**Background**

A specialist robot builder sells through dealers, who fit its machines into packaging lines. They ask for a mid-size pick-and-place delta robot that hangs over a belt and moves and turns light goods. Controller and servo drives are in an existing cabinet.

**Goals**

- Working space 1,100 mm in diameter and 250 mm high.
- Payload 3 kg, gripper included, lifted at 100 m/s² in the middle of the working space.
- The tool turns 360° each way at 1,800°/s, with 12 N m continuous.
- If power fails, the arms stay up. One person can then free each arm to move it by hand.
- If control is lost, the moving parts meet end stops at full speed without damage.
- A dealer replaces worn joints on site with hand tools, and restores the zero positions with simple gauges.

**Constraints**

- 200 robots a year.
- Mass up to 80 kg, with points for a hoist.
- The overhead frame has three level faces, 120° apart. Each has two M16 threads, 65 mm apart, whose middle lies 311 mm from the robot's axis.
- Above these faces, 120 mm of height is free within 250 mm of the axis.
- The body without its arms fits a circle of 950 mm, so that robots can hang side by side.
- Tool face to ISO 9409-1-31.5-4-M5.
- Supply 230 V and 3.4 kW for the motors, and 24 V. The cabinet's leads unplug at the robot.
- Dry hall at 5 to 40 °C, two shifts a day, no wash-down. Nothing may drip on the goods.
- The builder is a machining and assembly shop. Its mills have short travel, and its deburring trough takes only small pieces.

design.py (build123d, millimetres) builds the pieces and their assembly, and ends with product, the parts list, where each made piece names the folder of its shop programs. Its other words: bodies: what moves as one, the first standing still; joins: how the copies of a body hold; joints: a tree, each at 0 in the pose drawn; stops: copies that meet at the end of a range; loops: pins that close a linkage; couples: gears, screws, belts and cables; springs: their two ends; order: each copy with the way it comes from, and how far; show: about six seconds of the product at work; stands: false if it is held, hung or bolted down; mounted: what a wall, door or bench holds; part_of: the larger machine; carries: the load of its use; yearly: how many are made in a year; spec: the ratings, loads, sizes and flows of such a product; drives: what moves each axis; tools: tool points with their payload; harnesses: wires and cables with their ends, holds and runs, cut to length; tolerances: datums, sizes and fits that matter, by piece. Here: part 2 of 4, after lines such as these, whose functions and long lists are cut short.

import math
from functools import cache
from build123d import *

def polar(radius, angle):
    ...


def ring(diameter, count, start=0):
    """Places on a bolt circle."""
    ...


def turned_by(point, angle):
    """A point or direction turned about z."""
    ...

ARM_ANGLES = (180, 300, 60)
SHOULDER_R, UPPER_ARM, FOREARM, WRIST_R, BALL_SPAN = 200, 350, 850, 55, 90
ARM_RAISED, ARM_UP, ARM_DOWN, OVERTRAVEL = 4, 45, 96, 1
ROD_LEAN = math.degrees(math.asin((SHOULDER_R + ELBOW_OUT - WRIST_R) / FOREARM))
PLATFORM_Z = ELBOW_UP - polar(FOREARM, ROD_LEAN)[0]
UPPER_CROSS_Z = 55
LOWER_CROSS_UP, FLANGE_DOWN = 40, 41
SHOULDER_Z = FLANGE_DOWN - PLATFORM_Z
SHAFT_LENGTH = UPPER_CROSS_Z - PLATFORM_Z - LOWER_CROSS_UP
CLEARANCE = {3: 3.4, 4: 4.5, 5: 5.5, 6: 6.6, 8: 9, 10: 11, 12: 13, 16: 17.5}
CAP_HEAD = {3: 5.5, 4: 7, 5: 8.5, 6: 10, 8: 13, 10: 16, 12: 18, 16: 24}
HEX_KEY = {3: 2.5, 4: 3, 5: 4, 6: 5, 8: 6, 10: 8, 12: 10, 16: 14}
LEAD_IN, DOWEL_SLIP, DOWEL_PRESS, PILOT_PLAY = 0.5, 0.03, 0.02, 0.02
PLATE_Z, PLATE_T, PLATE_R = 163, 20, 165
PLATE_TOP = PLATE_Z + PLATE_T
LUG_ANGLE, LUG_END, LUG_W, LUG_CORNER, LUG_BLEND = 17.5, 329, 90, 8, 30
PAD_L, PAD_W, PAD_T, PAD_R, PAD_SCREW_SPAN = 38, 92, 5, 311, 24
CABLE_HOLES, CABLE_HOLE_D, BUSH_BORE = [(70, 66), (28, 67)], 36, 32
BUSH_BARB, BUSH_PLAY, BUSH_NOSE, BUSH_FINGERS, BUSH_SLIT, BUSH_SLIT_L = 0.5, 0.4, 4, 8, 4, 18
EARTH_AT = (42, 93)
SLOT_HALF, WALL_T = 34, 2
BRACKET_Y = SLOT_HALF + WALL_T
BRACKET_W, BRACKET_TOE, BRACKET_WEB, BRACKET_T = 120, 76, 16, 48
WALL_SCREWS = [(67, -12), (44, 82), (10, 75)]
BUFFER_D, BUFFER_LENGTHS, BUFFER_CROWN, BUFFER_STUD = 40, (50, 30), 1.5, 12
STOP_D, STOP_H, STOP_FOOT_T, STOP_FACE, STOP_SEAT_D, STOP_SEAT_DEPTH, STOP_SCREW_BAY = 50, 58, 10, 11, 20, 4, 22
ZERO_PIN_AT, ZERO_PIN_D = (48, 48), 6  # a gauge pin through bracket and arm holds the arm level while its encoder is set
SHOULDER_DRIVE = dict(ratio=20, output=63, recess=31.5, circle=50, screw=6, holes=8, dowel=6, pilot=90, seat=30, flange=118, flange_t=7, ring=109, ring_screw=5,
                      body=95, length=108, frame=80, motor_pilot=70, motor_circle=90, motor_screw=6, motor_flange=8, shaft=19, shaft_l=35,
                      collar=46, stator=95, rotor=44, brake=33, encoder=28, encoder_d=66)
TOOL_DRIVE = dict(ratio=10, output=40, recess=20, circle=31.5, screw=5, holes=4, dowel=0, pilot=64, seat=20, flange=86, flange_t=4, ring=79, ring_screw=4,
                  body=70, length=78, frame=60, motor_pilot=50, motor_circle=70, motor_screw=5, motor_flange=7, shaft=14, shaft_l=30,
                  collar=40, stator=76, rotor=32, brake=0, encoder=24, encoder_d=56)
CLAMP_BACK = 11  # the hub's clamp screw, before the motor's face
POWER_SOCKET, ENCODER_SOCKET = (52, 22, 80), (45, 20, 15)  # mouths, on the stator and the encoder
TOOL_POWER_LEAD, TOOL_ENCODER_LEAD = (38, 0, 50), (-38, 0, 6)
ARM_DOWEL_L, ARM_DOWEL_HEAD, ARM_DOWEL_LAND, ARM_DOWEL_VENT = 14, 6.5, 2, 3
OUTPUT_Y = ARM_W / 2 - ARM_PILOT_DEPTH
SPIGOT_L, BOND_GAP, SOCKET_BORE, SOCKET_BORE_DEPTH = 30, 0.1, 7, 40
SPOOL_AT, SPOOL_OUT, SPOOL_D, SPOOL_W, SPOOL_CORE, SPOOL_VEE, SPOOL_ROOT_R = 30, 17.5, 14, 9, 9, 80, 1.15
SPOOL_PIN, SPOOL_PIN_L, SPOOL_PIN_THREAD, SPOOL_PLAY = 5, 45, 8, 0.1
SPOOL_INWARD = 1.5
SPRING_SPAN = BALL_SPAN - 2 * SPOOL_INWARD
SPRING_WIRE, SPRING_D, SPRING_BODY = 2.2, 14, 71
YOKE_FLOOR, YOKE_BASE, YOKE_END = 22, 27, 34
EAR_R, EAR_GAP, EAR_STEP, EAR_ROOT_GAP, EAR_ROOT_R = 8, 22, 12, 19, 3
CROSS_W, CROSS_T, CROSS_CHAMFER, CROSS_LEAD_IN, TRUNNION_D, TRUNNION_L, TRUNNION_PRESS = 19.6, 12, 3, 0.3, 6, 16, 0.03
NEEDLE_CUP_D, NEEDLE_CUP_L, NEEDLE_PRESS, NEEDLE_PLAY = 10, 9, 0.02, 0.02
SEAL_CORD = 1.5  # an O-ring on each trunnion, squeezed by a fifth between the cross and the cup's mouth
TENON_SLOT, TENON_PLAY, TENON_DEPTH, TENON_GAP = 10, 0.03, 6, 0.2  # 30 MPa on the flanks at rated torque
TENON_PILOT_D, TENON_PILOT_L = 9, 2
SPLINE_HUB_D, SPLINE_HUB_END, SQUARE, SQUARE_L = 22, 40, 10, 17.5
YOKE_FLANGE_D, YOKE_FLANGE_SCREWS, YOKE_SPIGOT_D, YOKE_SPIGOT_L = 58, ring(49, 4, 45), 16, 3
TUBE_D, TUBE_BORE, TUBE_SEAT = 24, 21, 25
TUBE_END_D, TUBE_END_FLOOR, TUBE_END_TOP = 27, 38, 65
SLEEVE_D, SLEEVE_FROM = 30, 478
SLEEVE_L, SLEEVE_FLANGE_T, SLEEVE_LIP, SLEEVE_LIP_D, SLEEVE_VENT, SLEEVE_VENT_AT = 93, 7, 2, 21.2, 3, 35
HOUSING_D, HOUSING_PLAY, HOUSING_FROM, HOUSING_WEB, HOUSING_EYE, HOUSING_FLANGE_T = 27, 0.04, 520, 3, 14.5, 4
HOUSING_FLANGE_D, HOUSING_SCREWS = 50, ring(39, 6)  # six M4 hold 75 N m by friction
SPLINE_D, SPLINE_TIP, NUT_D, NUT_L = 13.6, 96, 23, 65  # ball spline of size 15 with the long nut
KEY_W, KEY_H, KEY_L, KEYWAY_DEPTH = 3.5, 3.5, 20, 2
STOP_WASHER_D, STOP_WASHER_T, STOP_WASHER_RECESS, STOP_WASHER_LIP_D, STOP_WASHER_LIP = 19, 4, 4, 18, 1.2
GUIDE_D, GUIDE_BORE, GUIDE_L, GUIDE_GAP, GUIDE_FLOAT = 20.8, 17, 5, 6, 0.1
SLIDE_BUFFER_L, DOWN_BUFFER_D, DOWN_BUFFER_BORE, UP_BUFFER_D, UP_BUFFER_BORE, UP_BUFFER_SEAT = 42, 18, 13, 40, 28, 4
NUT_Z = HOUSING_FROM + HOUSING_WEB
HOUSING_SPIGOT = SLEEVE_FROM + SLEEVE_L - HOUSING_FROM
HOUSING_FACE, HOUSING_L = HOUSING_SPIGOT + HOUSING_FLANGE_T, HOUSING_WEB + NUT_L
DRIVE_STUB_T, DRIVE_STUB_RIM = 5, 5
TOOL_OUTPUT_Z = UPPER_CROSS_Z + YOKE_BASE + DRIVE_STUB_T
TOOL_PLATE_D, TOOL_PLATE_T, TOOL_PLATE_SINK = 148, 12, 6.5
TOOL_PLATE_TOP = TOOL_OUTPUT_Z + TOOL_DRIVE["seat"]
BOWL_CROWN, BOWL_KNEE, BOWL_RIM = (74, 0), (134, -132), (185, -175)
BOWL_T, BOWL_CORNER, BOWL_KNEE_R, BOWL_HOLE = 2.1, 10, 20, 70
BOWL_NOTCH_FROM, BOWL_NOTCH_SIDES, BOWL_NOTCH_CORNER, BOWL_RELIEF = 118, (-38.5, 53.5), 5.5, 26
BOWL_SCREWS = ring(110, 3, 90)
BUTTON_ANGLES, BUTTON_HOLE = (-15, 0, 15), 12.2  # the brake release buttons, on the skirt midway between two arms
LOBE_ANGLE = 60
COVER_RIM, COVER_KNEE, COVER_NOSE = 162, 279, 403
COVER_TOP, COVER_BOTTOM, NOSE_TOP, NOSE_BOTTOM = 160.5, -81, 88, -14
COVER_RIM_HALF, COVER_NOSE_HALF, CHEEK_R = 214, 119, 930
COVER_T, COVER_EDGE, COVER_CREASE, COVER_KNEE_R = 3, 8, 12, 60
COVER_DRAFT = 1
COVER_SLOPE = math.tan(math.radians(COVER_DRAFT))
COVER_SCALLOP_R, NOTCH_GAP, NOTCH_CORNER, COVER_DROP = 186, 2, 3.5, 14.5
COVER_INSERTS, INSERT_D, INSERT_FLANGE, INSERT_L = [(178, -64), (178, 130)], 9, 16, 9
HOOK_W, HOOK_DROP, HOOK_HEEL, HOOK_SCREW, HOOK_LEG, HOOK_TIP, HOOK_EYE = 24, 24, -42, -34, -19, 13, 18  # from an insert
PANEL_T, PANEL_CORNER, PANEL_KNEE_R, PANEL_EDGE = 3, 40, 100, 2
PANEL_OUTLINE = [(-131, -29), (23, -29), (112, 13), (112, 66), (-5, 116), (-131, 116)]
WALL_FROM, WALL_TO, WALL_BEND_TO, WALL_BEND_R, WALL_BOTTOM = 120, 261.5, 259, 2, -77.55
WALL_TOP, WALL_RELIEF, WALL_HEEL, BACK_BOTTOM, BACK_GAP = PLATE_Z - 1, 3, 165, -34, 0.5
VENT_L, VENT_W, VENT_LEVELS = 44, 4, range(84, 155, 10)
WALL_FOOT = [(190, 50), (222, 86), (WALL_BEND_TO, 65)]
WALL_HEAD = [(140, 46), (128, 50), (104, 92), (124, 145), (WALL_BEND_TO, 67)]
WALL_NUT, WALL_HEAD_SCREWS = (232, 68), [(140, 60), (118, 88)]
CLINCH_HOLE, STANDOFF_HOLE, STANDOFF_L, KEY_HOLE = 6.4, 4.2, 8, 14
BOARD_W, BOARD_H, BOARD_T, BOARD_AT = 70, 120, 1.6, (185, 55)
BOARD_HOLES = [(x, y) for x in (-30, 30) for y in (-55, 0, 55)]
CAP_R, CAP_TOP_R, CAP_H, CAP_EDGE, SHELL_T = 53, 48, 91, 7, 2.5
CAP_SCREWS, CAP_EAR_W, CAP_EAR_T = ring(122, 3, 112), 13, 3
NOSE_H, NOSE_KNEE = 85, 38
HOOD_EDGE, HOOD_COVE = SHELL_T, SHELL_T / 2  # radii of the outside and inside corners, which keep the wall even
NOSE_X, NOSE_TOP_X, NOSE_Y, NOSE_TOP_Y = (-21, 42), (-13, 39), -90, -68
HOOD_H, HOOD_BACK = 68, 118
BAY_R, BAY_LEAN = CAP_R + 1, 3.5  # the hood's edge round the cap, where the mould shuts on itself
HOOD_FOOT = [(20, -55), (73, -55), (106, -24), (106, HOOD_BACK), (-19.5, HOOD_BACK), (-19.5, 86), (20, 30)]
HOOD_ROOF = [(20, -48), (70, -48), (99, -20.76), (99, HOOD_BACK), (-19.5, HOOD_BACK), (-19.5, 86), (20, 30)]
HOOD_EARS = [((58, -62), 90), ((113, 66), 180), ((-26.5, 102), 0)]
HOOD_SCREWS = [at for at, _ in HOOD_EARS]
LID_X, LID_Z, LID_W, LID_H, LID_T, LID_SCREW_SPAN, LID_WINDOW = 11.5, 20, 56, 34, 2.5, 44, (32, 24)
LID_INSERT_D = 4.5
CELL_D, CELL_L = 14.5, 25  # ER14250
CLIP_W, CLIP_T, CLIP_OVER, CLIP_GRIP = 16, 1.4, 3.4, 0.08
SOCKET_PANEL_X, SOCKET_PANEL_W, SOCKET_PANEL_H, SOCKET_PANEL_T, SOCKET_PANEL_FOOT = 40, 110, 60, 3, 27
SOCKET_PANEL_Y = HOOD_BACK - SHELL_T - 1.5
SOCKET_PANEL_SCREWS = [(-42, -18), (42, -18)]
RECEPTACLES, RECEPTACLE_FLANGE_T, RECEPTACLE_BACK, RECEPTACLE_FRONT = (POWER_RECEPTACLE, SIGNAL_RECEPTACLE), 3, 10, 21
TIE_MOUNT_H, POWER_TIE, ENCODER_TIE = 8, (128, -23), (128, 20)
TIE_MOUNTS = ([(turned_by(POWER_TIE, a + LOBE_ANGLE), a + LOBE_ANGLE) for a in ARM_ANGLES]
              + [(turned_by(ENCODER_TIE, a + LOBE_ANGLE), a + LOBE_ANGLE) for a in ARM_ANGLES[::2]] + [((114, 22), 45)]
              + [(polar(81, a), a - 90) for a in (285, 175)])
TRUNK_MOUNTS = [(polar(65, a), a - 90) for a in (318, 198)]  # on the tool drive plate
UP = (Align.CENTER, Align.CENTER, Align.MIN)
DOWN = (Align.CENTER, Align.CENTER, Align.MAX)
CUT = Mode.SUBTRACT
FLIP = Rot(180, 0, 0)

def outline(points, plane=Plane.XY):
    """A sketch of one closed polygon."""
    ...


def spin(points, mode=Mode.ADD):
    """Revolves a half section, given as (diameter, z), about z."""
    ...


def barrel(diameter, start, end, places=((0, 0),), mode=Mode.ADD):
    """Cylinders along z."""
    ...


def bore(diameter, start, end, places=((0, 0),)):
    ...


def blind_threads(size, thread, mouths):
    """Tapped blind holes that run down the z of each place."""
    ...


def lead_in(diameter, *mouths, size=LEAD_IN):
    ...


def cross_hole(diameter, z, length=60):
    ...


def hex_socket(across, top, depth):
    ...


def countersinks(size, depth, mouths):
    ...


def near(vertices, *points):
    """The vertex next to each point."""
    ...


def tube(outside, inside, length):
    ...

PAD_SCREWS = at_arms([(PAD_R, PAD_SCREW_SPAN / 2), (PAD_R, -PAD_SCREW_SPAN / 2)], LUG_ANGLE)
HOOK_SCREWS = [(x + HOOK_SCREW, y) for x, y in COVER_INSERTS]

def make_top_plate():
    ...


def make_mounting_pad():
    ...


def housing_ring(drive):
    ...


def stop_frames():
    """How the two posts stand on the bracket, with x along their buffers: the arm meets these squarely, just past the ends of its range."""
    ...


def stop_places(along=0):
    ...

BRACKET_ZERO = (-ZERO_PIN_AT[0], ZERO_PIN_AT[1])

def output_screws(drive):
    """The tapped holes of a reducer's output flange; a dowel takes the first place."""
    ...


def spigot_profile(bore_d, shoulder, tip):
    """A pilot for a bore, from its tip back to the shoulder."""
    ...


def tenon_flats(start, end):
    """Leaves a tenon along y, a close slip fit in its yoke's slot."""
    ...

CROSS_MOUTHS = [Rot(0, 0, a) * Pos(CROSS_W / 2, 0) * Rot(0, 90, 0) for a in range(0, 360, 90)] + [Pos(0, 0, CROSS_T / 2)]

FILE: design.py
def make_cardan_cross():
    """The four trunnions are pressed in to a stop on the press, and then just touch a hollow pin through the middle."""
    with BuildPart() as cross:
        Box(CROSS_W, CROSS_W, CROSS_T)
        chamfer(cross.edges().filter_by(Axis.Z), CROSS_CHAMFER)
        for turn in ((0, 90, 0), (90, 0, 0), (0, 0, 0)):
            Cylinder((TRUNNION_D - TRUNNION_PRESS) / 2, CROSS_W, rotation=turn, mode=CUT)
        lead_in(TRUNNION_D - TRUNNION_PRESS, *CROSS_MOUTHS, size=CROSS_LEAD_IN)
    return cross.part


def make_drive_stub():
    """Centres on the rim of the reducer's flange, and brings its bolt circle out past the cardan joint."""
    with BuildPart() as stub:
        barrel(YOKE_FLANGE_D, -DRIVE_STUB_T, DRIVE_STUB_RIM)
        bore(TOOL_DRIVE["output"], 0, DRIVE_STUB_RIM)
        lead_in(TOOL_DRIVE["output"], (0, 0, DRIVE_STUB_RIM))
        bore(YOKE_SPIGOT_D, -DRIVE_STUB_T, 0)
        countersinks(5, DRIVE_STUB_T, [Pos(*p, -DRIVE_STUB_T) * FLIP for p in output_screws(TOOL_DRIVE)])
        bore(5, -DRIVE_STUB_T, DRIVE_STUB_RIM, YOKE_FLANGE_SCREWS)
    return stub.part


TUBE_SEAT_D = TUBE_D + 2 * BOND_GAP
TUBE_FROM = TUBE_END_TOP - TUBE_SEAT
TENON_TIP = YOKE_END - TENON_DEPTH + TENON_GAP
TUBE_END_PROFILE = [*spigot_profile(TENON_PILOT_D, TENON_TIP, TENON_TIP - TENON_PILOT_L), (TUBE_END_D, TENON_TIP), (TUBE_END_D, TUBE_END_TOP)]


def make_tube_end():
    with BuildPart() as end:
        spin([(6, TENON_TIP - TENON_PILOT_L), *TUBE_END_PROFILE, (6, TUBE_END_TOP)])
        tenon_flats(TENON_TIP, YOKE_END)
        bore(TUBE_BORE, TUBE_END_FLOOR, TUBE_END_TOP)
        bore(TUBE_SEAT_D, TUBE_FROM, TUBE_END_TOP)
    return end.part


SLEEVE_SEAT_D, SLEEVE_CHAMBER = TUBE_D + BOND_GAP, TUBE_SEAT + SLEEVE_LIP
SLEEVE_PROFILE = [(SLEEVE_D - 2, 0), (SLEEVE_D, 1), (SLEEVE_D, SLEEVE_L - SLEEVE_FLANGE_T), (HOUSING_FLANGE_D, SLEEVE_L - SLEEVE_FLANGE_T), (HOUSING_FLANGE_D, SLEEVE_L)]
SLEEVE_BORE = [(HOUSING_D + 2 * LEAD_IN, SLEEVE_L), (HOUSING_D, SLEEVE_L - LEAD_IN), (HOUSING_D, SLEEVE_CHAMBER),
               (SLEEVE_LIP_D + 2, SLEEVE_CHAMBER), (SLEEVE_LIP_D, SLEEVE_CHAMBER - 1), (SLEEVE_LIP_D, TUBE_SEAT)]


def make_tube_sleeve():
    """Bonded to the carbon tube on a mandrel, which sets both bores in line. Its lip leads the guide ring in; the telescope breathes through its vent."""
    with BuildPart() as sleeve:
        spin([*SLEEVE_PROFILE, *SLEEVE_BORE, (SLEEVE_SEAT_D, TUBE_SEAT), (SLEEVE_SEAT_D, 0)])
        bore(4, SLEEVE_L, SLEEVE_L - SLEEVE_FLANGE_T, HOUSING_SCREWS)
        with Locations((0, 0, SLEEVE_VENT_AT)):
            Cylinder(SLEEVE_VENT / 2, SLEEVE_D, rotation=(-90, 0, 0), align=UP, mode=CUT)
    return sleeve.part


NUT_SEAT_D, HOUSING_SPIGOT_D = NUT_D + 0.03, HOUSING_D - HOUSING_PLAY
HOUSING_FOOT = [(HOUSING_SPIGOT_D - 2 * LEAD_IN, 0), (HOUSING_SPIGOT_D, LEAD_IN), (HOUSING_SPIGOT_D, HOUSING_SPIGOT), (HOUSING_FLANGE_D, HOUSING_SPIGOT)]
HOUSING_NOSE = [(HOUSING_D - 2, HOUSING_L), (HOUSING_D, HOUSING_L - 3), (HOUSING_D, HOUSING_FACE), (HOUSING_FLANGE_D, HOUSING_FACE)]


def keyway(middle):
    """The outline of the spline nut's key, on the floor of its keyway; it faces +y."""
    with BuildSketch(Plane((0, NUT_D / 2 - KEYWAY_DEPTH, middle), x_dir=(0, 0, 1), z_dir=(0, 1, 0))) as sketch:
        SlotOverall(KEY_L, KEY_W)
    return sketch.sketch


def make_nut_housing():
    """Unscrews from the sleeve with the whole ball spline. The web under the nut meets the lower buffer, and the flange the upper, so no blow goes through the nut."""
    with BuildPart() as housing:
        spin([(HOUSING_EYE, 0), *HOUSING_FOOT, *HOUSING_NOSE[::-1], (HOUSING_EYE, HOUSING_L)])
        bore(NUT_SEAT_D, HOUSING_WEB, HOUSING_L)
        lead_in(NUT_SEAT_D, (0, 0, HOUSING_L))
        extrude(keyway(HOUSING_WEB + NUT_L / 2), HOUSING_D, mode=CUT)
        countersinks(4, HOUSING_FLANGE_T, [(*p, HOUSING_FACE) for p in HOUSING_SCREWS])
    return housing.part


GUIDE_FROM = STOP_WASHER_T - STOP_WASHER_LIP
GUIDE_TO, STOP_WASHER_SEAT_D = GUIDE_FROM - GUIDE_L - GUIDE_FLOAT, SPLINE_D + PILOT_PLAY
STOP_WASHER_RAMP = [(GUIDE_BORE - 0.4, STOP_WASHER_T), (STOP_WASHER_LIP_D, GUIDE_FROM + 0.4), (STOP_WASHER_LIP_D, GUIDE_FROM)]


def make_stop_washer():
    """Centres on the spline shaft, whose end is z = 0. Its rim carries the lower buffer, and its groove the guide ring."""
    with BuildPart() as washer:
        spin([(0, STOP_WASHER_T), *STOP_WASHER_RAMP, (GUIDE_BORE, GUIDE_FROM), (GUIDE_BORE, GUIDE_TO), (STOP_WASHER_D, GUIDE_TO),
              (STOP_WASHER_D, -STOP_WASHER_RECESS), (0, -STOP_WASHER_RECESS)])
        bore(STOP_WASHER_SEAT_D, 0, -STOP_WASHER_RECESS)
        lead_in(STOP_WASHER_SEAT_D, Pos(0, 0, -STOP_WASHER_RECESS) * FLIP)
        countersinks(6, STOP_WASHER_T, [(0, 0, STOP_WASHER_T)])
    return washer.part


def make_guide_ring():
    """Split, so that it springs over the stop washer's lip."""
    with BuildPart() as guide:
        barrel(GUIDE_D, 0, GUIDE_L)
        chamfer(guide.edges().sort_by(Axis.Z)[0], LEAD_IN)
        bore(GUIDE_BORE, 0, GUIDE_L)
        Box(GUIDE_D, GUIDE_GAP, GUIDE_L, align=(Align.MIN, Align.CENTER, Align.MIN), mode=CUT)
    return guide.part


def make_lower_telescope_buffer():
    return tube(DOWN_BUFFER_D, DOWN_BUFFER_BORE, SLIDE_BUFFER_L)


def make_upper_telescope_buffer():
    return tube(UP_BUFFER_D, UP_BUFFER_BORE, SLIDE_BUFFER_L)


# ---------------------------------------------------------------- covers
def cheek_centre():
    """The middle of the hollow arc that a cover's side follows from its rim to its nose."""
    rim, nose = Vector(COVER_RIM, COVER_RIM_HALF), Vector(COVER_NOSE, COVER_NOSE_HALF)
    chord = nose - rim
    return (rim + nose) / 2 + Vector(-chord.Y, chord.X).normalized() * math.sqrt(CHEEK_R ** 2 - chord.length ** 2 / 4)


@cache
def lobe(inset, rim=COVER_RIM):
    """The faceted body of one cover, so far under its skin, from the rim outward."""
    back = COVER_RIM - 40
    top = lambda x: (x, COVER_TOP - COVER_SLOPE * (x - COVER_RIM))
    bottom = lambda x: (x, COVER_BOTTOM + COVER_SLOPE * (x - COVER_RIM))
    creases = [(COVER_NOSE, NOSE_BOTTOM), (COVER_NOSE, NOSE_TOP)]
    with BuildPart() as body:
        with BuildSketch(Plane.XZ) as side:
            Polygon(bottom(back), bottom(COVER_KNEE), *creases, top(COVER_KNEE), top(back), align=None)
            fillet(near(side.vertices(), bottom(COVER_KNEE), top(COVER_KNEE)), COVER_KNEE_R)
            fillet(near(side.vertices(), *creases), COVER_CREASE)
            if inset:
                offset(amount=-inset)
        extrude(amount=2 * COVER_RIM_HALF, both=True)
        bore(2 * (CHEEK_R + inset), 2 * COVER_BOTTOM, 2 * COVER_TOP, [(cheek_centre().X, side * cheek_centre().Y) for side in (1, -1)])
        cheeks = [face for face in body.faces() if abs(face.normal_at().Y) > 0.5]
        fillet([e for face in cheeks for e in face.edges() if e.center().X > back + 10], COVER_EDGE - inset)
        split(bisect_by=Plane.YZ.offset(rim))
    return body.part


def cover_notch():
    """Where the drive bracket passes through the roof."""
    with BuildSketch() as sketch:
        with Locations(Rot(0, 0, -LOBE_ANGLE) * Pos(SHOULDER_R, BRACKET_Y)):
            RectangleRounded(BRACKET_W + 2 * NOTCH_GAP, 2 * (BRACKET_T + NOTCH_GAP), NOTCH_CORNER)
    return sketch.sketch


COVER_SCREWS = [turned_by((WALL_NUT[0], side * WALL_NUT[1]), -side * LOBE_ANGLE) for side in (1, -1)]
COVER_SCREW_HOLE = 6.5  # room for the ABS to grow


def make_cover():
    with BuildPart() as cover:
        add(lobe(0))
        add(lobe(COVER_T, COVER_RIM - 1), mode=CUT)
        extrude(Pos(0, 0, COVER_TOP) * cover_notch(), 2 * COVER_EDGE, both=True, mode=CUT)
        bore(2 * COVER_SCALLOP_R, COVER_BOTTOM - 1, 0)  # room for the centre panel's rim
        bore(INSERT_D + 2 * BOND_GAP, NOSE_TOP, PLATE_Z, COVER_INSERTS)
        bore(COVER_SCREW_HOLE, COVER_BOTTOM - 1, 0, COVER_SCREWS)
    return cover.part


def panel_outline():
    with BuildSketch() as sketch:
        Polygon(*PANEL_OUTLINE, align=None)
        fillet(near(sketch.vertices(), *PANEL_OUTLINE[2:4]), PANEL_CORNER)
        fillet(near(sketch.vertices(), *PANEL_OUTLINE[1::3]), PANEL_KNEE_R)
    return sketch.sketch


def make_side_panel():
    """Curved to a cover's cheek, about the cheek's middle; x toward the nose, y up, the show side toward +z."""
    with BuildPart() as panel:
        with BuildSketch(Plane.XZ):
            with Locations((0, CHEEK_R)):
                Circle(CHEEK_R)
                Circle(CHEEK_R - PANEL_T, mode=CUT)
        extrude(amount=COVER_TOP, both=True)
        extrude(panel_outline(), 30, both=True, mode=Mode.INTERSECT)
        show_side = panel.faces().sort_by_distance((0, 0, 2 * PANEL_T))[0]
        fillet(show_side.edges().sort_by(Axis.X)[1:], PANEL_EDGE)
    return panel.part


def make_mirrored_side_panel():
    with BuildPart() as panel:
        add(make_side_panel())
        mirror(about=Plane.XZ, mode=Mode.REPLACE)
    return panel.part


INSERT_NECK = round(PLATE_Z - COVER_TOP + COVER_T + COVER_SLOPE * (COVER_INSERTS[0][0] + INSERT_FLANGE / 2 - COVER_RIM), 2)


def insert_profile(neck):
    return [(INSERT_D - 2 * LEAD_IN, 0), (INSERT_D, -LEAD_IN), (INSERT_D, -neck), (INSERT_FLANGE, -neck), (INSERT_FLANGE, -INSERT_L)]


def make_cover_insert(neck=INSERT_NECK):
    """Bonded in from inside; its neck bears on the plate, so the screw doesn't squeeze the ABS."""
    with BuildPart() as insert:
        spin([(5, 0), *insert_profile(neck), (5, -INSERT_L)])
    return insert.part


def make_short_cover_insert():
    """The same under the free wall's flange."""
    return make_cover_insert(INSERT_NECK - WALL_T)


WALL_BEND = WALL_BEND_R + WALL_T


def make_cover_hook():
    """Hangs under an insert, whose flange drops into its eye when the cover is unscrewed."""
    t, low = WALL_T, -HOOK_DROP - WALL_T
    corners = [(HOOK_HEEL, 0), (HOOK_HEEL, -t), (HOOK_LEG - t, -t), (HOOK_LEG - t, low), (HOOK_TIP, low), (HOOK_TIP, -HOOK_DROP), (HOOK_LEG, -HOOK_DROP), (HOOK_LEG, 0)]
    with BuildPart() as hook:
        with BuildSketch(Plane.XZ) as section:
            Polygon(*corners, align=None)
            fillet(near(section.vertices(), *corners[2::4]), WALL_BEND_R)
            fillet(near(section.vertices(), *corners[3::4]), WALL_BEND)
        extrude(amount=HOOK_W / 2, both=True)
        bore(CLEARANCE[5], 0, -t, [(HOOK_SCREW, 0)])
        bore(HOOK_EYE, 0, low)
    return hook.part


def wall_flange(points, level, way):
    """A flange that leaves a slot wall toward +z, with its outside at y = level; way is 1 at the top and -1 at the foot."""
    start = points[0][0]
    with BuildSketch(Plane.YZ.offset(start)) as bend:
        with Locations((level - way * WALL_BEND, WALL_BEND)):
            Circle(WALL_BEND)
            Circle(WALL_BEND_R, mode=CUT)
            Rectangle(WALL_BEND, WALL_BEND, align=(Align.MIN if way > 0 else Align.MAX, Align.MAX), mode=Mode.INTERSECT)
    extrude(bend.sketch, WALL_BEND_TO - start)
    leaf = [(WALL_BEND_TO, WALL_BEND), (start, WALL_BEND), *[(x, y - SLOT_HALF) for x, y in points]]
    extrude(outline(leaf, Plane.XZ.offset(-level)), WALL_T, dir=(0, -way, 0))


def bend_relief(start, line, edge):
    """The slit between the end of a bend and the edge that runs on past it."""
    root = line + math.copysign(WALL_RELIEF, line - edge)
    return [(start, line), (start, root), (start - WALL_RELIEF, root), (start - WALL_RELIEF, edge)]


def wall_web(top):
    """The upright part of a slot wall from its heel round to its top; the outer edge steps out to the cover's rim."""
    low = WALL_BOTTOM + WALL_BEND
    return [(WALL_HEEL, WALL_BOTTOM), *bend_relief(WALL_FOOT[0][0], low, WALL_BOTTOM)[::-1],
            (WALL_BEND_TO, low), (WALL_BEND_TO, low + 3), (WALL_TO, low + 6), (WALL_TO, top - 6), (WALL_BEND_TO, top - 3), (WALL_BEND_TO, top)]


def flange_holes(diameter, level, places):
    with Locations(*[(x, level, y - SLOT_HALF) for x, y in places]):
        Cylinder(diameter / 2, 4 * WALL_T, rotation=(90, 0, 0), mode=CUT)


def drive_wall_holes():
    on_bracket = [(SHOULDER_DRIVE["pilot"] + 3, (0, 0)), *[(STOP_D + 1, p) for p in stop_places()], (ZERO_PIN_D + 2, BRACKET_ZERO),
                  *[(CLEARANCE[5], p) for p in WALL_SCREWS]]
    return [(diameter, (SHOULDER_R - x, y)) for diameter, (x, y) in on_bracket]


BACK_BEND, BACK_W = WALL_FROM + WALL_BEND, 2 * SLOT_HALF - BACK_GAP
DRIVE_WEB = [*wall_web(WALL_TOP), (BACK_BEND, WALL_TOP), (BACK_BEND, BACK_BOTTOM), (WALL_HEEL, BACK_BOTTOM)]
FREE_WEB = [*wall_web(PLATE_Z - WALL_BEND), *bend_relief(WALL_HEAD[0][0], PLATE_Z - WALL_BEND, WALL_TOP), (WALL_FROM, WALL_TOP), (WALL_FROM, BACK_BOTTOM)]


def make_drive_wall():
    """The slot's side that lies on the bracket, and its back; x from the robot's centre, y up, the foot toward -z."""
    corners = [(WALL_FROM, WALL_T), (WALL_FROM, -BACK_W), (WALL_FROM + WALL_T, -BACK_W), (WALL_FROM + WALL_T, 0), (WALL_HEEL, 0), (WALL_HEEL, WALL_T)]
    with BuildPart() as wall:
        extrude(outline(DRIVE_WEB), WALL_T, dir=(0, 0, 1))
        with BuildSketch(Plane.XZ.offset(-WALL_TOP)) as back:
            Polygon(*corners, align=None)
            fillet(near(back.vertices(), corners[3]), WALL_BEND_R)
            fillet(near(back.vertices(), corners[0]), WALL_BEND)
        extrude(amount=WALL_TOP - BACK_BOTTOM)
        with BuildSketch(Plane.YZ.offset(WALL_FROM)):  # the drives' warm air leaves under the plate; it comes in beside the centre panel's rim
            with Locations(*[(level, -SLOT_HALF) for level in VENT_LEVELS]):
                SlotOverall(VENT_L, VENT_W, rotation=90)
        extrude(amount=WALL_T, mode=CUT)
        wall_flange(WALL_FOOT, WALL_BOTTOM, -1)
        flange_holes(CLINCH_HOLE, WALL_BOTTOM, [WALL_NUT])
        for diameter, place in drive_wall_holes():
            bore(diameter, 0, WALL_T, [place])
        mirror(about=Plane.XY, mode=Mode.REPLACE)
    return wall.part


WALL_INSERT_AT, WALL_HOOK_NUT = (turned_by((x, -y), LOBE_ANGLE) for x, y in (COVER_INSERTS[1], HOOK_SCREWS[1]))
WALL_HEAD_HOLES = [*WALL_HEAD_SCREWS, WALL_INSERT_AT]
KEY_HOLES = [(SHOULDER_R + x, y) for x, y in ring(SHOULDER_DRIVE["circle"], 3, 90)]  # each arm screw swings past one of them
BOARD_STANDOFFS = [(BOARD_AT[0] + x, BOARD_AT[1] + y) for x, y in BOARD_HOLES]


def make_free_wall():
    """The slot's other side, which hangs from the plate."""
    with BuildPart() as wall:
        extrude(outline(FREE_WEB), WALL_T, dir=(0, 0, 1))
        wall_flange(WALL_FOOT, WALL_BOTTOM, -1)
        wall_flange(WALL_HEAD, PLATE_Z, 1)
        flange_holes(CLINCH_HOLE, WALL_BOTTOM, [WALL_NUT])
        flange_holes(CLINCH_HOLE, PLATE_Z, [WALL_HOOK_NUT])
        flange_holes(CLEARANCE[5], PLATE_Z, WALL_HEAD_HOLES)
        bore(STANDOFF_HOLE, 0, WALL_T, BOARD_STANDOFFS)
        bore(KEY_HOLE, 0, WALL_T, KEY_HOLES)
    return wall.part


def bowl(inset, beyond=0):
    """The body of the centre panel, so far under its skin, hanging from z = 0: a cone, and a skirt that flares out to the covers."""
    hem = Vector(BOWL_RIM) * 2 - BOWL_KNEE
    with BuildPart() as body:
        with BuildSketch(Plane.XZ) as section:
            Polygon((-50, hem.Y), hem, BOWL_KNEE, BOWL_CROWN, (-50, 0), align=None)
            fillet(near(section.vertices(), BOWL_CROWN), BOWL_CORNER)
            fillet(near(section.vertices(), BOWL_KNEE), BOWL_KNEE_R)
            if inset:
                offset(amount=-inset)
            Rectangle(hem.X, beyond - BOWL_RIM[1], align=(Align.MIN, Align.MAX), mode=Mode.INTERSECT)
        revolve(axis=Axis.Z)
    return body.part


def bowl_notches():
    """Where the slot walls and drive brackets pass through the skirt, with a bay for the head of the lower stop's screw."""
    free_side, drive_side = BOWL_NOTCH_SIDES
    with BuildSketch() as sketch:
        with Locations(*[Rot(0, 0, a) * Pos(BOWL_NOTCH_FROM, free_side) for a in ARM_ANGLES]):
            RectangleRounded(BOWL_RIM[0], drive_side - free_side, BOWL_NOTCH_CORNER, align=(Align.MIN, Align.MIN))
        with Locations(*[Rot(0, 0, a) * Pos(SHOULDER_R - stop_places()[1][0], drive_side) for a in ARM_ANGLES]):
            RectangleRounded(BOWL_RELIEF, BOWL_RELIEF, BOWL_NOTCH_CORNER)
    return sketch.sketch


SKIRT_MIDDLE = (Vector(BOWL_KNEE) + Vector(BOWL_RIM)) / 2
SKIRT_SLOPE = math.degrees(math.atan2(BOWL_KNEE[1] - BOWL_RIM[1], BOWL_RIM[0] - BOWL_KNEE[0]))
BUTTON_SEATS = [Rot(0, 0, a) * Pos(SKIRT_MIDDLE.X, 0, SKIRT_MIDDLE.Y) * Rot(0, SKIRT_SLOPE, 0) for a in BUTTON_ANGLES]  # on the hidden face, z into the body


def make_centre_panel():
    with BuildPart() as panel:
        add(bowl(0))
        add(bowl(BOWL_T, 1), mode=CUT)
        extrude(bowl_notches(), BOWL_RIM[1], mode=CUT)
        bore(BOWL_HOLE, 0, -BOWL_T)
        bore(CLEARANCE[5], 0, -BOWL_T, BOWL_SCREWS)
        with Locations(*BUTTON_SEATS):
            Cylinder(BUTTON_HOLE / 2, 4 * BOWL_T, mode=CUT)
    return panel.part


def cap_body(inset):
    with BuildPart() as body:
        Cone(CAP_R - inset, CAP_TOP_R - inset, CAP_H - inset, align=UP)
        fillet(body.edges().sort_by(Axis.Z)[-1], CAP_EDGE - inset)
    return body.part


def make_motor_cap():
    with BuildPart() as cap:
        add(cap_body(0))
        with BuildSketch():
            for x, y in CAP_SCREWS:
                SlotCenterPoint((0.8 * x, 0.8 * y), (x, y), CAP_EAR_W)
        extrude(amount=CAP_EAR_T)
        add(cap_body(SHELL_T), mode=CUT)
        bore(CLEARANCE[5], 0, CAP_EAR_T, CAP_SCREWS)
    return cap.part


@cache
def hood_body(inset):
    """A low faceted box round the right and the back of the cap, and a taller nose in front of it."""
    rise = (HOOD_H - inset) / HOOD_H
    with BuildPart() as body:
        (left, right), (top_left, top_right) = NOSE_X, NOSE_TOP_X
        front = [(left + inset, 0), (right - inset, 0), (top_right - inset, NOSE_H - inset), (top_left + inset, NOSE_H - inset)]
        side = [(NOSE_Y + inset, 0), (-inset, 0), (-inset, NOSE_H - inset), (NOSE_TOP_Y + inset, NOSE_H - inset), (NOSE_Y + COVER_SLOPE * NOSE_KNEE + inset, NOSE_KNEE - inset / 4)]
        extrude(outline(front, Plane.XZ), 100, both=True)
        extrude(outline(side, Plane.YZ), 100, both=True, mode=Mode.INTERSECT)
        for share in (0, rise):
            with BuildSketch(Plane.XY.offset(share * HOOD_H)):
                Polygon(*[Vector(a) + (Vector(b) - Vector(a)) * share for a, b in zip(HOOD_FOOT, HOOD_ROOF)], align=None)
                if inset or share:
                    offset(amount=-inset - share * HOOD_H * COVER_SLOPE, kind=Kind.INTERSECTION)
        loft(ruled=True)
        corners = lambda: [e for e in body.edges() if e.center().Z > 1 and max(math.hypot(v.X, v.Y) for v in e.vertices()) > CAP_R]
        ridge, valley = (HOOD_COVE, HOOD_EDGE) if inset else (HOOD_EDGE, HOOD_COVE)
        fillet([e for e in corners() if not e.is_interior], ridge)
        fillet([e for e in corners() if e.is_interior], valley)
    return body.part


LID_SCREWS = [(-LID_SCREW_SPAN / 2, 0), (LID_SCREW_SPAN / 2, 0)]
LID_SEAT = Pos(LID_X, NOSE_Y + COVER_SLOPE * LID_Z, LID_Z) * Rot(90 - COVER_DRAFT, 0, 0)


def hood_bay(radius=BAY_R):
    """The room for the cap."""
    with BuildPart() as bay:
        Cone(radius, radius - CAP_H * math.tan(math.radians(BAY_LEAN)), CAP_H, rotation=(0, 0, 180), align=UP)
    return bay.part


def hood_doorway():
    """Open below, so that the hood drops over the wired sockets."""
    with BuildPart() as doorway:
        with BuildSketch(Plane.XZ.offset(-HOOD_BACK)), Locations((SOCKET_PANEL_X, 0)):
            Trapezoid(SOCKET_PANEL_W - 1, SOCKET_PANEL_H - 4, 87, align=(Align.CENTER, Align.MIN))
        extrude(amount=2 * SHELL_T, both=True)
    return doorway.part


def lid_openings():
    with BuildPart() as openings, Locations(LID_SEAT):
        Box(*LID_WINDOW, 4 * SHELL_T)
        with Locations(*LID_SCREWS):
            Cylinder(LID_INSERT_D / 2, 4 * SHELL_T)
    return openings.part


def hood_ears():
    with BuildPart() as ears:
        with BuildSketch():
            for at, inward in HOOD_EARS:
                SlotCenterPoint(Vector(at) + polar(CAP_EAR_W / 2, inward), at, CAP_EAR_W)
        extrude(amount=CAP_EAR_T)
    return ears.part


def make_connector_hood():
    with BuildPart() as hood:
        add(hood_body(0))
        add(hood_ears())
        on_ears = hood.edges().filter_by_position(Axis.Z, CAP_EAR_T - 0.1, CAP_EAR_T + 0.1)
        fillet([e for e in on_ears if e.is_interior], HOOD_COVE)
        for hollow in (hood_body(SHELL_T), hood_bay(), hood_doorway(), lid_openings()):
            add(hollow, mode=CUT)
        bore(CLEARANCE[5], 0, CAP_EAR_T, HOOD_SCREWS)
    return hood.part


CELL_DOWN = CELL_D / 2 + 1


def make_battery_lid():
    """Lies on z = 0; a springy clip and two end stops on its back hold the cell."""
    with BuildPart() as lid:
        with BuildSketch():
            RectangleRounded(LID_W, LID_H, 2)
        extrude(amount=LID_T)
        Box(CLIP_W, CELL_D / 2, CELL_DOWN, align=DOWN)
        with Locations((0, 0, -CELL_DOWN)):
            Cylinder(CELL_D / 2 + CLIP_T, CLIP_W, rotation=(0, 90, 0))
        cross_hole(CELL_D - CLIP_GRIP, -CELL_DOWN)
        split(bisect_by=Plane.XY.offset(-CELL_DOWN - CLIP_OVER))
        with GridLocations(CELL_L + 2.8, 0, 2, 1):
            Box(2, CELL_D / 2, CELL_DOWN, align=DOWN)
        with Locations(*[(*p, LID_T) for p in LID_SCREWS]):
            CounterSinkHole(CLEARANCE[3] / 2, 1.12 * 3, LID_T, 90)
    return lid.part

SOCKET_PANEL_HOLES = [*SOCKET_PANEL_SCREWS, (EARTH_AT[0] - SOCKET_PANEL_X, EARTH_AT[1] - SOCKET_PANEL_Y)]


def receptacle_screws(shell):
    return [(i * shell["screws"] / 2, k * shell["screws"] / 2) for i in (1, -1) for k in (1, -1)]


RECEPTACLE_SCREWS = [(shell["at"][0] + x, shell["at"][1] + z) for shell in RECEPTACLES for x, z in receptacle_screws(shell)]
SOCKET_PANEL_OPENINGS = [(CLEARANCE[3], RECEPTACLE_SCREWS), *[(shell["hole"], [shell["at"]]) for shell in RECEPTACLES]]


def make_socket_panel():
    """Its outer face is y = 0; the foot points toward the cap."""
    t = SOCKET_PANEL_T
    with BuildPart() as panel:
        with BuildSketch(Plane.YZ) as section:
            Polygon((-SOCKET_PANEL_FOOT, 0), (0, 0), (0, SOCKET_PANEL_H), (-t, SOCKET_PANEL_H), (-t, t), (-SOCKET_PANEL_FOOT, t), align=None)
            fillet(near(section.vertices(), (-t, t)), t)
            fillet(near(section.vertices(), (0, 0)), 2 * t)
        extrude(amount=SOCKET_PANEL_W / 2, both=True)
        with BuildSketch(Plane.XZ):
            for diameter, places in SOCKET_PANEL_OPENINGS:
                with Locations(*places):
                    Circle(diameter / 2)
        extrude(amount=t, mode=CUT)
        bore(CLEARANCE[5], 0, t, SOCKET_PANEL_HOLES)
    return panel.part


BUSH_TIP, BUSH_CATCH, BUSH_SEAT_D, BUSH_BARB_D, BUSH_RIM_D = -PLATE_T - BUSH_NOSE, -PLATE_T - BUSH_PLAY, CABLE_HOLE_D - 0.2, CABLE_HOLE_D + 2 * BUSH_BARB, CABLE_HOLE_D + 3
BUSH_RAMP = [(CABLE_HOLE_D - 1, BUSH_TIP), (BUSH_BARB_D, BUSH_CATCH - LEAD_IN)]


def make_cable_bush():
    """Barbed fingers catch under the plate."""
    with BuildPart() as bush:
        spin([(BUSH_BORE, BUSH_TIP), *BUSH_RAMP, (BUSH_BARB_D, BUSH_CATCH), (BUSH_SEAT_D, BUSH_CATCH), (BUSH_SEAT_D, 0), (BUSH_RIM_D, 0), (BUSH_RIM_D, 2), (BUSH_BORE, 2)])
        lead_in(BUSH_BORE, Pos(0, 0, BUSH_TIP) * FLIP)
        with Locations((0, 0, BUSH_TIP)), PolarLocations(0, BUSH_FINGERS // 2, 0, 180):
            Box(BUSH_RIM_D, BUSH_SLIT, BUSH_SLIT_L, align=UP, mode=CUT)
    return bush.part


def make_distribution_board():
    with BuildPart() as board:
        Box(BOARD_W, BOARD_H, BOARD_T, align=UP)
        bore(3.2, 0, BOARD_T, BOARD_HOLES)
    return board.part


# ---------------------------------------------------------------- bought drives, to their catalogue sizes
def motor_screws(drive):
    return ring(drive["motor_circle"], 4, 45)


def carrier_of(drive):
    """Diameter, start and end of the planet carrier inside a reducer."""
    return drive["pilot"] - 14, 9, drive["length"] - drive["shaft_l"] - 14


def clamp_screw_at(drive):
    """Across the slit of the input hub, head upward."""
    return Pos(drive["shaft"] / 2 + 5, 5, drive["length"] - CLAMP_BACK) * Rot(-90, 0, 0)


def reducer_housing(drive):
    seat, length = drive["seat"], drive["length"]
    carrier, start, end = carrier_of(drive)
    with BuildPart() as housing:
        spin([(0, 6), (drive["pilot"] - 2, 6), (drive["pilot"] - 0.02, 7), (drive["pilot"] - 0.02, seat), (drive["flange"], seat), (drive["flange"], seat + drive["flange_t"]),
              (drive["body"], seat + drive["flange_t"]), (drive["body"], end + 10), (drive["frame"] - 2, end + 14), (drive["frame"] - 2, length), (0, length)])
        with BuildSketch(Plane.XY.offset(length)):
            RectangleRounded(drive["frame"] + 2, drive["frame"] + 2, 6)
        extrude(amount=-20)
        spin([(0, 0), (drive["output"] + 0.06, 0), (drive["output"] + 0.06, start - 0.05), (carrier + 0.08, start - 0.05), (carrier + 0.08, end + 0.05), (12.08, end + 0.05),
              (12.08, end + 8), (drive["collar"] + 6, end + 8), (drive["collar"] + 6, length - 4), (drive["motor_pilot"], length - 4), (drive["motor_pilot"], length), (0, length)], CUT)
        bore(CLEARANCE[drive["ring_screw"]], seat, seat + drive["flange_t"], housing_ring(drive))
        bore(drive["motor_screw"], length, length - 15, motor_screws(drive))
        with Locations(clamp_screw_at(drive)):  # access to the clamp screw
            Cylinder(5, drive["frame"], align=UP, mode=CUT)
    return housing.part


def reducer_output(drive):
    carrier, start, end = carrier_of(drive)
    with BuildPart() as output:
        spin([(0, 4), (drive["recess"], 4), (drive["recess"], 0), (drive["output"] - 1, 0), (drive["output"] - 0.02, LEAD_IN), (drive["output"] - 0.02, start),
              (carrier, start), (carrier, end), (17, end), (17, end - 13), (0, end - 13)])
        bore(drive["screw"], 0, 12, output_screws(drive))
        if drive["dowel"]:
            bore(drive["dowel"], 0, 7, [(drive["circle"] / 2, 0)])
    return output.part


def reducer_input(drive):
    """The sun pinion with its slit clamping hub."""
    length, end = drive["length"], carrier_of(drive)[2]
    hub = drive["shaft"] + 7
    with BuildPart() as sun:
        spin([(0, end - 12), (16, end - 12), (16, end), (12, end), (12, end + 8.05), (hub, end + 8.05), (hub, length - CLAMP_BACK - 6.5),
              (drive["collar"], length - CLAMP_BACK - 6.5), (drive["collar"], length - CLAMP_BACK + 6.5), (0, length - CLAMP_BACK + 6.5)])
        bore(drive["shaft"], length - drive["shaft_l"] - 1, length)
        with Locations((0, 0, length)):
            Box(drive["collar"], 1.5, 26, align=(Align.MIN, Align.CENTER, Align.MAX), mode=CUT)
        with Locations(clamp_screw_at(drive)):
            Cylinder(4.5, 20, align=UP, mode=CUT)
            Cylinder(CLEARANCE[5] / 2, 5, align=DOWN, mode=CUT)
            Cylinder(2.5, 30, align=DOWN, mode=CUT)
    return sun.part


def motor_section(drive):
    """A motor's body, fluted at the corners for its screws."""
    with BuildSketch() as sketch:
        Rectangle(drive["frame"], drive["frame"])
        with PolarLocations(drive["motor_circle"] / 2 + 10, 4, 45):
            SlotCenterToCenter(20, CAP_HEAD[drive["motor_screw"]] + 4, mode=CUT)
    return sketch.sketch


def motor_socket(mouth, diameter, side):
    """An angled circular socket on a motor's side, facing up."""
    x, y, z = mouth
    with Locations((side - 3, -2, z)):
        Box(x + diameter / 2 + 5 - side, 18, diameter + 4, align=(Align.MIN, Align.CENTER, Align.CENTER))
    with Locations(Pos(x, 0, z) * Rot(-90, 0, 0)):
        Cylinder(diameter / 2, y, align=UP)


def lead_outlet(mouth):
    """The boss from which a flying lead runs down a motor's side."""
    x, y, z = mouth
    with Locations((x - math.copysign(4, x), y, z)):
        Box(18, 14, 12, align=UP)


def motor_stator(drive):
    with BuildPart() as stator:
        extrude(motor_section(drive), drive["stator"])
        with BuildSketch():
            RectangleRounded(drive["frame"], drive["frame"], 5)
        extrude(amount=drive["motor_flange"])
        barrel(drive["motor_pilot"] - 0.02, -3, 0)
        bore(drive["shaft"] + 0.08, -3, drive["stator"])
        bore(drive["rotor"] + 1, 14, drive["stator"] - 12)
        bore(CLEARANCE[drive["motor_screw"]], 0, drive["motor_flange"], motor_screws(drive))
        if drive["brake"]:
            motor_socket(POWER_SOCKET, 17, drive["frame"] / 2)
        else:
            lead_outlet(TOOL_POWER_LEAD)
    return stator.part


def motor_rotor(drive):
    with BuildPart() as rotor:
        barrel(drive["shaft"], -drive["shaft_l"], drive["stator"] - 1)
        chamfer(rotor.edges().sort_by(Axis.Z)[0], LEAD_IN)
        barrel(drive["shaft"] + 6, 14.05, drive["stator"] - 12.05)
        barrel(drive["rotor"], 18, drive["stator"] - 16)
        barrel(10, 0, drive["stator"] + drive["brake"] + 12)
        barrel(36, drive["stator"] + drive["brake"] + 10, drive["stator"] + drive["brake"] + 12)  # code disc
        if drive["brake"]:
            barrel(58, drive["stator"] + 5, drive["stator"] + 9)  # brake disc
    return rotor.part


def motor_brake(drive):
    with BuildPart() as brake:
        extrude(motor_section(drive), drive["brake"])
        bore(14, 0, drive["brake"])
        bore(60, 4.8, 9.2)
    return brake.part


def motor_encoder(drive):
    with BuildPart() as encoder:
        barrel(drive["encoder_d"], 0, drive["encoder"])
        fillet(encoder.edges().sort_by(Axis.Z)[-1], 4)
        if drive["brake"]:
            motor_socket(ENCODER_SOCKET, 12, drive["encoder_d"] / 2)
        else:
            lead_outlet(TOOL_ENCODER_LEAD)
        bore(11, 0, 9)
        bore(40, 9, 13)
    return encoder.part


# ---------------------------------------------------------------- other bought parts
def spline_section(play, angle):
    with BuildSketch() as sketch:
        Circle(SPLINE_D / 2 + play)
        with PolarLocations(SPLINE_D / 2 + 0.3, 2, angle):
            Circle(1.5 - play, mode=CUT)
    return sketch.sketch


SPLINE_L, SPLINE_THREAD = SHAFT_LENGTH - SPLINE_HUB_END - SPLINE_TIP, 13


def spline_shaft():
    with BuildPart() as shaft:
        extrude(spline_section(0, 90), SPLINE_L)
        with Locations((0, 0, SPLINE_L)):
            Box(SQUARE + DOWEL_PRESS, SQUARE + DOWEL_PRESS, SQUARE_L, align=UP)
        chamfer(shaft.edges().group_by(Axis.Z)[-1], LEAD_IN)
        barrel(SPLINE_D, 0, SPLINE_L + SQUARE_L, mode=Mode.INTERSECT)
        bore(6, 0, SPLINE_THREAD)
        bore(6, SPLINE_L + SQUARE_L, SPLINE_L + SQUARE_L - SPLINE_THREAD)
    return shaft.part


def spline_nut():
    with BuildPart() as nut:
        barrel(NUT_D, 0, NUT_L)
        extrude(spline_section(0.03, 0), NUT_L, mode=CUT)
        extrude(keyway(NUT_L / 2), KEYWAY_DEPTH, mode=CUT)
    return nut.part


def nut_key():
    with BuildPart() as key:
        extrude(keyway(NUT_L / 2), KEY_H)
    return key.part


def needle_cup():
    """Mouth at z = 0; its bore is the circle inside the needles, and its floor takes the trunnion's thrust."""
    inside, floor = TRUNNION_D + NEEDLE_PLAY, TRUNNION_D / 2 + TRUNNION_L - EAR_GAP / 2 + NEEDLE_PLAY
    return turned_part([(inside, 0), (NEEDLE_CUP_D, 0), (NEEDLE_CUP_D, NEEDLE_CUP_L - 1), (NEEDLE_CUP_D - 1, NEEDLE_CUP_L - 0.4),
                        (inside, NEEDLE_CUP_L - 0.4), (inside - 1, NEEDLE_CUP_L), (0, NEEDLE_CUP_L), (0, floor), (inside, floor)])


def cap_screw(size, length):
    head = CAP_HEAD[size]
    with BuildPart() as screw:
        spin([(0, -length), (0.8 * size, -length), (size, 0.1 * size - length), (size, 0), (head, 0), (head, 0.9 * size), (head - 0.18 * size, size), (0, size)])
        hex_socket(HEX_KEY[size], size, 0.55 * size)
    return screw.part


def button_screw(size, length):
    r = size / 2
    with BuildPart() as screw:
        with BuildSketch(Plane.XZ):
            with BuildLine():
                dome = ThreePointArc((1.9 * r, 0.16 * r), (1.45 * r, 0.72 * r), (0.76 * r, 1.1 * r))
                Polyline(dome @ 1, (0, 1.1 * r), (0, -length), (0.8 * r, -length), (r, 0.2 * r - length), (r, 0), (1.9 * r, 0), dome @ 0)
            make_face()
        revolve(axis=Axis.Z)
        hex_socket(0.6 * size, 1.1 * r, 0.66 * r)
    return screw.part


def flanged_button_screw(size, length):
    with BuildPart() as screw:
        add(button_screw(size, length))
        barrel(2.3 * size, 0, 0.2 * size)
    return screw.part


def countersunk_screw(size, length):
    with BuildPart() as screw:
        spin([(0, -length), (0.8 * size, -length), (size, 0.1 * size - length), (size, -0.62 * size), (2.24 * size, 0), (0, 0)])
        hex_socket(round(0.62 * size), 0, 0.44 * size)
    return screw.part


def dowel(diameter, length):
    with BuildPart() as pin:
        barrel(diameter, 0, length)
        chamfer(pin.edges().filter_by(GeomType.CIRCLE), diameter / 10)
    return pin.part


def diamond_pin(diameter):
    """Head down. It is relieved along x, toward the pilot, so it only clocks the arm; its two lands bear along y."""
    head = diameter - PILOT_PLAY
    land = math.sqrt(head ** 2 - ARM_DOWEL_LAND ** 2) / 2
    apex = land + ARM_DOWEL_LAND / 2 * math.tan(math.radians(60))
    waist = apex * math.tan(math.radians(30))
    with BuildPart() as pin:
        spin([(0, 0), *spigot_profile(diameter, ARM_DOWEL_HEAD, 0), (0, ARM_DOWEL_HEAD)])
        extrude(outline([(waist, 0), (0, apex), (-waist, 0), (0, -apex)]), ARM_DOWEL_L, both=True, mode=Mode.INTERSECT)
        barrel(diameter, ARM_DOWEL_HEAD, ARM_DOWEL_L)
        chamfer(pin.edges().sort_by(Axis.Z)[-1], diameter / 10)
    return pin.part


def turned_part(points):
    with BuildPart() as piece:
        spin(points)
    return piece.part


def spool_pin():
    with BuildPart() as pin:
        barrel(SPOOL_PIN, 0, SPOOL_PIN_L)
        chamfer(pin.edges().filter_by(GeomType.CIRCLE), 0.3)
        blind_threads(3, SPOOL_PIN_THREAD, [Pos(0, 0, SPOOL_PIN_L), FLIP])
    return pin.part


def trunnion_seal():
    with BuildPart() as seal:
        Torus((TRUNNION_D + SEAL_CORD) / 2, SEAL_CORD / 2)
    return seal.part


def stop_buffer(length):
    """Stands on z = 0, with its stud below."""
    return turned_part([(0, -BUFFER_STUD), (6.4, -BUFFER_STUD), (8, 0.8 - BUFFER_STUD), (8, 0), (BUFFER_D, 0), (BUFFER_D, length - BUFFER_CROWN), (BUFFER_D / 8, length), (0, length)])


def lifting_eye():
    """DIN 580 M10."""
    with BuildPart() as eye:
        spin([(0, -17), (8.5, -17), (10, -16), (10, 0), (25, 0), (25, 4), (16, 9), (0, 9)])
        with Locations((0, 0, 24)):
            Torus(17.5, 5, rotation=(90, 0, 0))
    return eye.part


def blind_grommet():
    """In a wall that lies between z = 0 and its thickness."""
    lip = KEY_HOLE + 2
    return turned_part([(0, WALL_T + 1.5), (lip + 2, WALL_T + 1.5), (lip + 2, WALL_T), (KEY_HOLE, WALL_T), (KEY_HOLE, 0), (lip, 0), (KEY_HOLE - 1, -2),
                        (KEY_HOLE - 4, -2), (KEY_HOLE - 4, WALL_T), (0, WALL_T)])


def rod_spring():
    """Along z between the middles of two spools, whose axes lie along x; an open hook at each end drops into the spool's groove."""
    hook, start = (SPOOL_CORE + SPRING_WIRE) / 2, (SPRING_SPAN - SPRING_BODY) / 2
    with BuildPart() as end:
        with BuildLine(Plane.YZ) as path:
            bow = ThreePointArc(polar(hook, -190), polar(hook, -90), (hook, 0))
            Line(bow @ 1, (hook, start + SPRING_WIRE))
        with BuildSketch(path.line ^ 0):
            Circle(SPRING_WIRE / 2)
        sweep(path=path.line)
    with BuildPart() as spring:
        barrel(SPRING_D, start, start + SPRING_BODY)
        bore(SPRING_D - 2 * SPRING_WIRE, start, start + SPRING_BODY)
        with Locations(Pos(), Pos(0, 0, SPRING_SPAN) * Rot(0, 180, 0)):
            add(end.part)
    return spring.part


def receptacle(shell):
    """Goes in from behind the panel, whose inner face is z = 0."""
    mouth = shell["barrel"] - 5
    with BuildPart() as piece:
        with BuildSketch():
            RectangleRounded(shell["flange"], shell["flange"], 3)
        extrude(amount=-RECEPTACLE_FLANGE_T)
        bore(3, 0, -RECEPTACLE_FLANGE_T, receptacle_screws(shell))
        barrel(shell["body"], -RECEPTACLE_BACK, 0)
        barrel(shell["barrel"], 0, RECEPTACLE_FRONT)
        bore(mouth, 7, RECEPTACLE_FRONT)
        with Locations((0, mouth / 2, 7)):  # key
            Box(2, 3, RECEPTACLE_FRONT - 7, align=UP)
    return piece.part


BUTTON_D, BUTTON_BACK, BUTTON_NUT_T = 12, 16, 3
BUTTON_RISE = BOWL_T + 0.12  # the bezel bridges the hollow of the skirt


def push_button():
    return turned_part([(0, -BUTTON_BACK), (BUTTON_D, -BUTTON_BACK), (BUTTON_D, 0), (15, 0), (14, 2), (10, 2), (10, 4), (0, 4)])


def button_nut():
    with BuildPart() as nut:
        with BuildSketch():
            RegularPolygon(8, 6, major_radius=False)
            Circle(BUTTON_D / 2, mode=CUT)
        extrude(amount=BUTTON_NUT_T)
    return nut.part


def battery():
    """Along x, with its socket toward -z."""
    with BuildPart() as cell:
        Cylinder(CELL_D / 2, CELL_L, rotation=(0, 90, 0))
        Box(8, 5, CELL_D / 2 + 4, align=DOWN)
    return cell.part


def tie_mount():
    """A saddle for a bundle along x; the tie passes under its two bridges."""
    with BuildPart() as mount:
        with BuildSketch():
            RectangleRounded(22, 15, 2)
        extrude(amount=TIE_MOUNT_H)
        with Locations((0, 0, TIE_MOUNT_H)):
            CounterBoreHole(CLEARANCE[5] / 2, 5, TIE_MOUNT_H - 2, TIE_MOUNT_H)
        with Locations((0, 0, 5.8)):
            Box(5, 15, 1.6, mode=CUT)
    return mount.part


# ---------------------------------------------------------------- places
BODY = Pos(0, 0, SHOULDER_Z)
STATIONS = [BODY * Rot(0, 0, a) for a in ARM_ANGLES]
LOBES = [s * Rot(0, 0, LOBE_ANGLE) for s in STATIONS]
LUGS = [s * Rot(0, 0, LUG_ANGLE) for s in STATIONS]
TOWARD_MOTOR = Plane((SHOULDER_R, 0, 0), x_dir=(-1, 0, 0), z_dir=(0, 1, 0)).location
BRACKETS = [s * TOWARD_MOTOR * Pos(0, 0, BRACKET_Y) for s in STATIONS]
STOPS = [b * frame for b in BRACKETS for frame in stop_frames()]
BUFFERS = [s * Pos(-STOP_FACE, 0, BRACKET_Y) * Rot(0, 90, 0) for s in STOPS]
REDUCERS = [s * TOWARD_MOTOR * Pos(0, 0, OUTPUT_Y) for s in STATIONS]
MOTORS = [r * Pos(0, 0, SHOULDER_DRIVE["length"]) for r in REDUCERS]
BRAKES = [m * Pos(0, 0, SHOULDER_DRIVE["stator"]) for m in MOTORS]
ENCODERS = [b * Pos(0, 0, SHOULDER_DRIVE["brake"]) for b in BRAKES]
ARMS = [s * Pos(SHOULDER_R, 0) * Rot(90, 0, 0) * Rot(0, 0, ARM_RAISED) for s in STATIONS]
DRIVE_WALLS = [s * Pos(0, SLOT_HALF) * Rot(90, 0, 0) for s in STATIONS]
FREE_WALLS = [s * Pos(0, -SLOT_HALF) * Rot(90, 0, 0) for s in STATIONS]
BOARD = FREE_WALLS[2] * Pos(*BOARD_AT, STANDOFF_L)
RODS = [s * Pos(WRIST_R, side * BALL_SPAN / 2, PLATFORM_Z) * Rot(0, ROD_LEAN, 0) * Rot(0, 0, 90 + 90 * side) for s in STATIONS for side in (-1, 1)]
SOCKETS = [r * end for r in RODS for end in (Pos(), Pos(0, 0, FOREARM) * Rot(0, 180, 0))]
SPOOLS = [s * Pos(0, SPOOL_INWARD, SPOOL_AT) * Rot(0, 90 * side, 0) * Pos(0, 0, SPOOL_OUT) for s in SOCKETS for side in (1, -1)]
SPRINGS = [r * Pos(side * SPOOL_OUT, SPOOL_INWARD, z) * Rot(-90, 0, 0) for r in RODS[::2] for z in (SPOOL_AT, FOREARM - SPOOL_AT) for side in (1, -1)]
PLATFORM = BODY * Pos(0, 0, PLATFORM_Z)
PLATFORM_TURNED = PLATFORM * Rot(0, 0, ARM_ANGLES[0])
UPPER_CROSS, LOWER_CROSS = BODY * Pos(0, 0, UPPER_CROSS_Z), PLATFORM * Pos(0, 0, LOWER_CROSS_UP)
QUARTER = Rot(0, 0, 90)
YOKES = [UPPER_CROSS * QUARTER, UPPER_CROSS * FLIP, LOWER_CROSS, LOWER_CROSS * QUARTER * FLIP]
EARS = [y * Rot(0, 90 * side, 0) for y in YOKES for side in (1, -1)]
SPLINE_NUT = LOWER_CROSS * Pos(0, 0, NUT_Z)
TOOL_REDUCER = BODY * Pos(0, 0, TOOL_OUTPUT_Z)
TOOL_MOTOR = TOOL_REDUCER * Pos(0, 0, TOOL_DRIVE["length"])
TOOL_ENCODER = TOOL_MOTOR * Pos(0, 0, TOOL_DRIVE["stator"])
TOOL_PLATE = BODY * Pos(0, 0, TOOL_PLATE_TOP - TOOL_PLATE_T)
ON_PLATE, UNDER_PLATE = BODY * Pos(0, 0, PLATE_TOP), BODY * Pos(0, 0, PLATE_Z)
SOCKET_PANEL = ON_PLATE * Pos(SOCKET_PANEL_X, SOCKET_PANEL_Y)
SADDLES = [UNDER_PLATE * Pos(*p) * Rot(0, 0, a) * FLIP for p, a in TIE_MOUNTS] + [TOOL_PLATE * Pos(*p, TOOL_PLATE_T) * Rot(0, 0, a) for p, a in TRUNK_MOUNTS]
LID = ON_PLATE * LID_SEAT
BUTTONS = [TOOL_PLATE * seat * FLIP * Pos(0, 0, BUTTON_RISE) for seat in BUTTON_SEATS]
HOOKS = [place * Pos(*at, PLATE_Z - under) for at, under in zip(COVER_INSERTS, (0, WALL_T)) for place in LOBES]
CHEEK_ANGLE = math.degrees(math.atan2(COVER_RIM_HALF - COVER_NOSE_HALF, COVER_NOSE - COVER_RIM))
CHEEKS = [Pos(cheek_centre().X, side * cheek_centre().Y) * Rot(0, 0, -side * CHEEK_ANGLE) * Rot(-90 * side, 0, 0) * Pos(0, 0, -CHEEK_R) for side in (-1, 1)]


def spread(frames, points, z=0, turn=Location()):
    """A place at each point of a pattern, in each frame."""
    return [f * Pos(x, y, z) * turn for f in (frames if isinstance(frames, list) else [frames]) for x, y in points]


def on_socket_panel(points, out=0):
    return [SOCKET_PANEL * Pos(x, out, z) * Rot(-90, 0, 0) for x, z in points]


def behind_socket_panel(shell):
    return on_socket_panel([shell["at"]], -SOCKET_PANEL_T)[0]


def each(piece, places):
    return [place * piece for place in places]


if __name__ == "__main__":
    big, small = SHOULDER_DRIVE, TOOL_DRIVE
    assembly = Compound(children=[
        UNDER_PLATE * make_top_plate(),  # Top plate-1
        *each(make_mounting_pad(), spread(LUGS, [(PAD_R, 0)], PLATE_TOP)),  # Mounting pad
        *each(countersunk_screw(5, 12), spread(ON_PLATE, PAD_SCREWS, PAD_T)),  # Pad screw
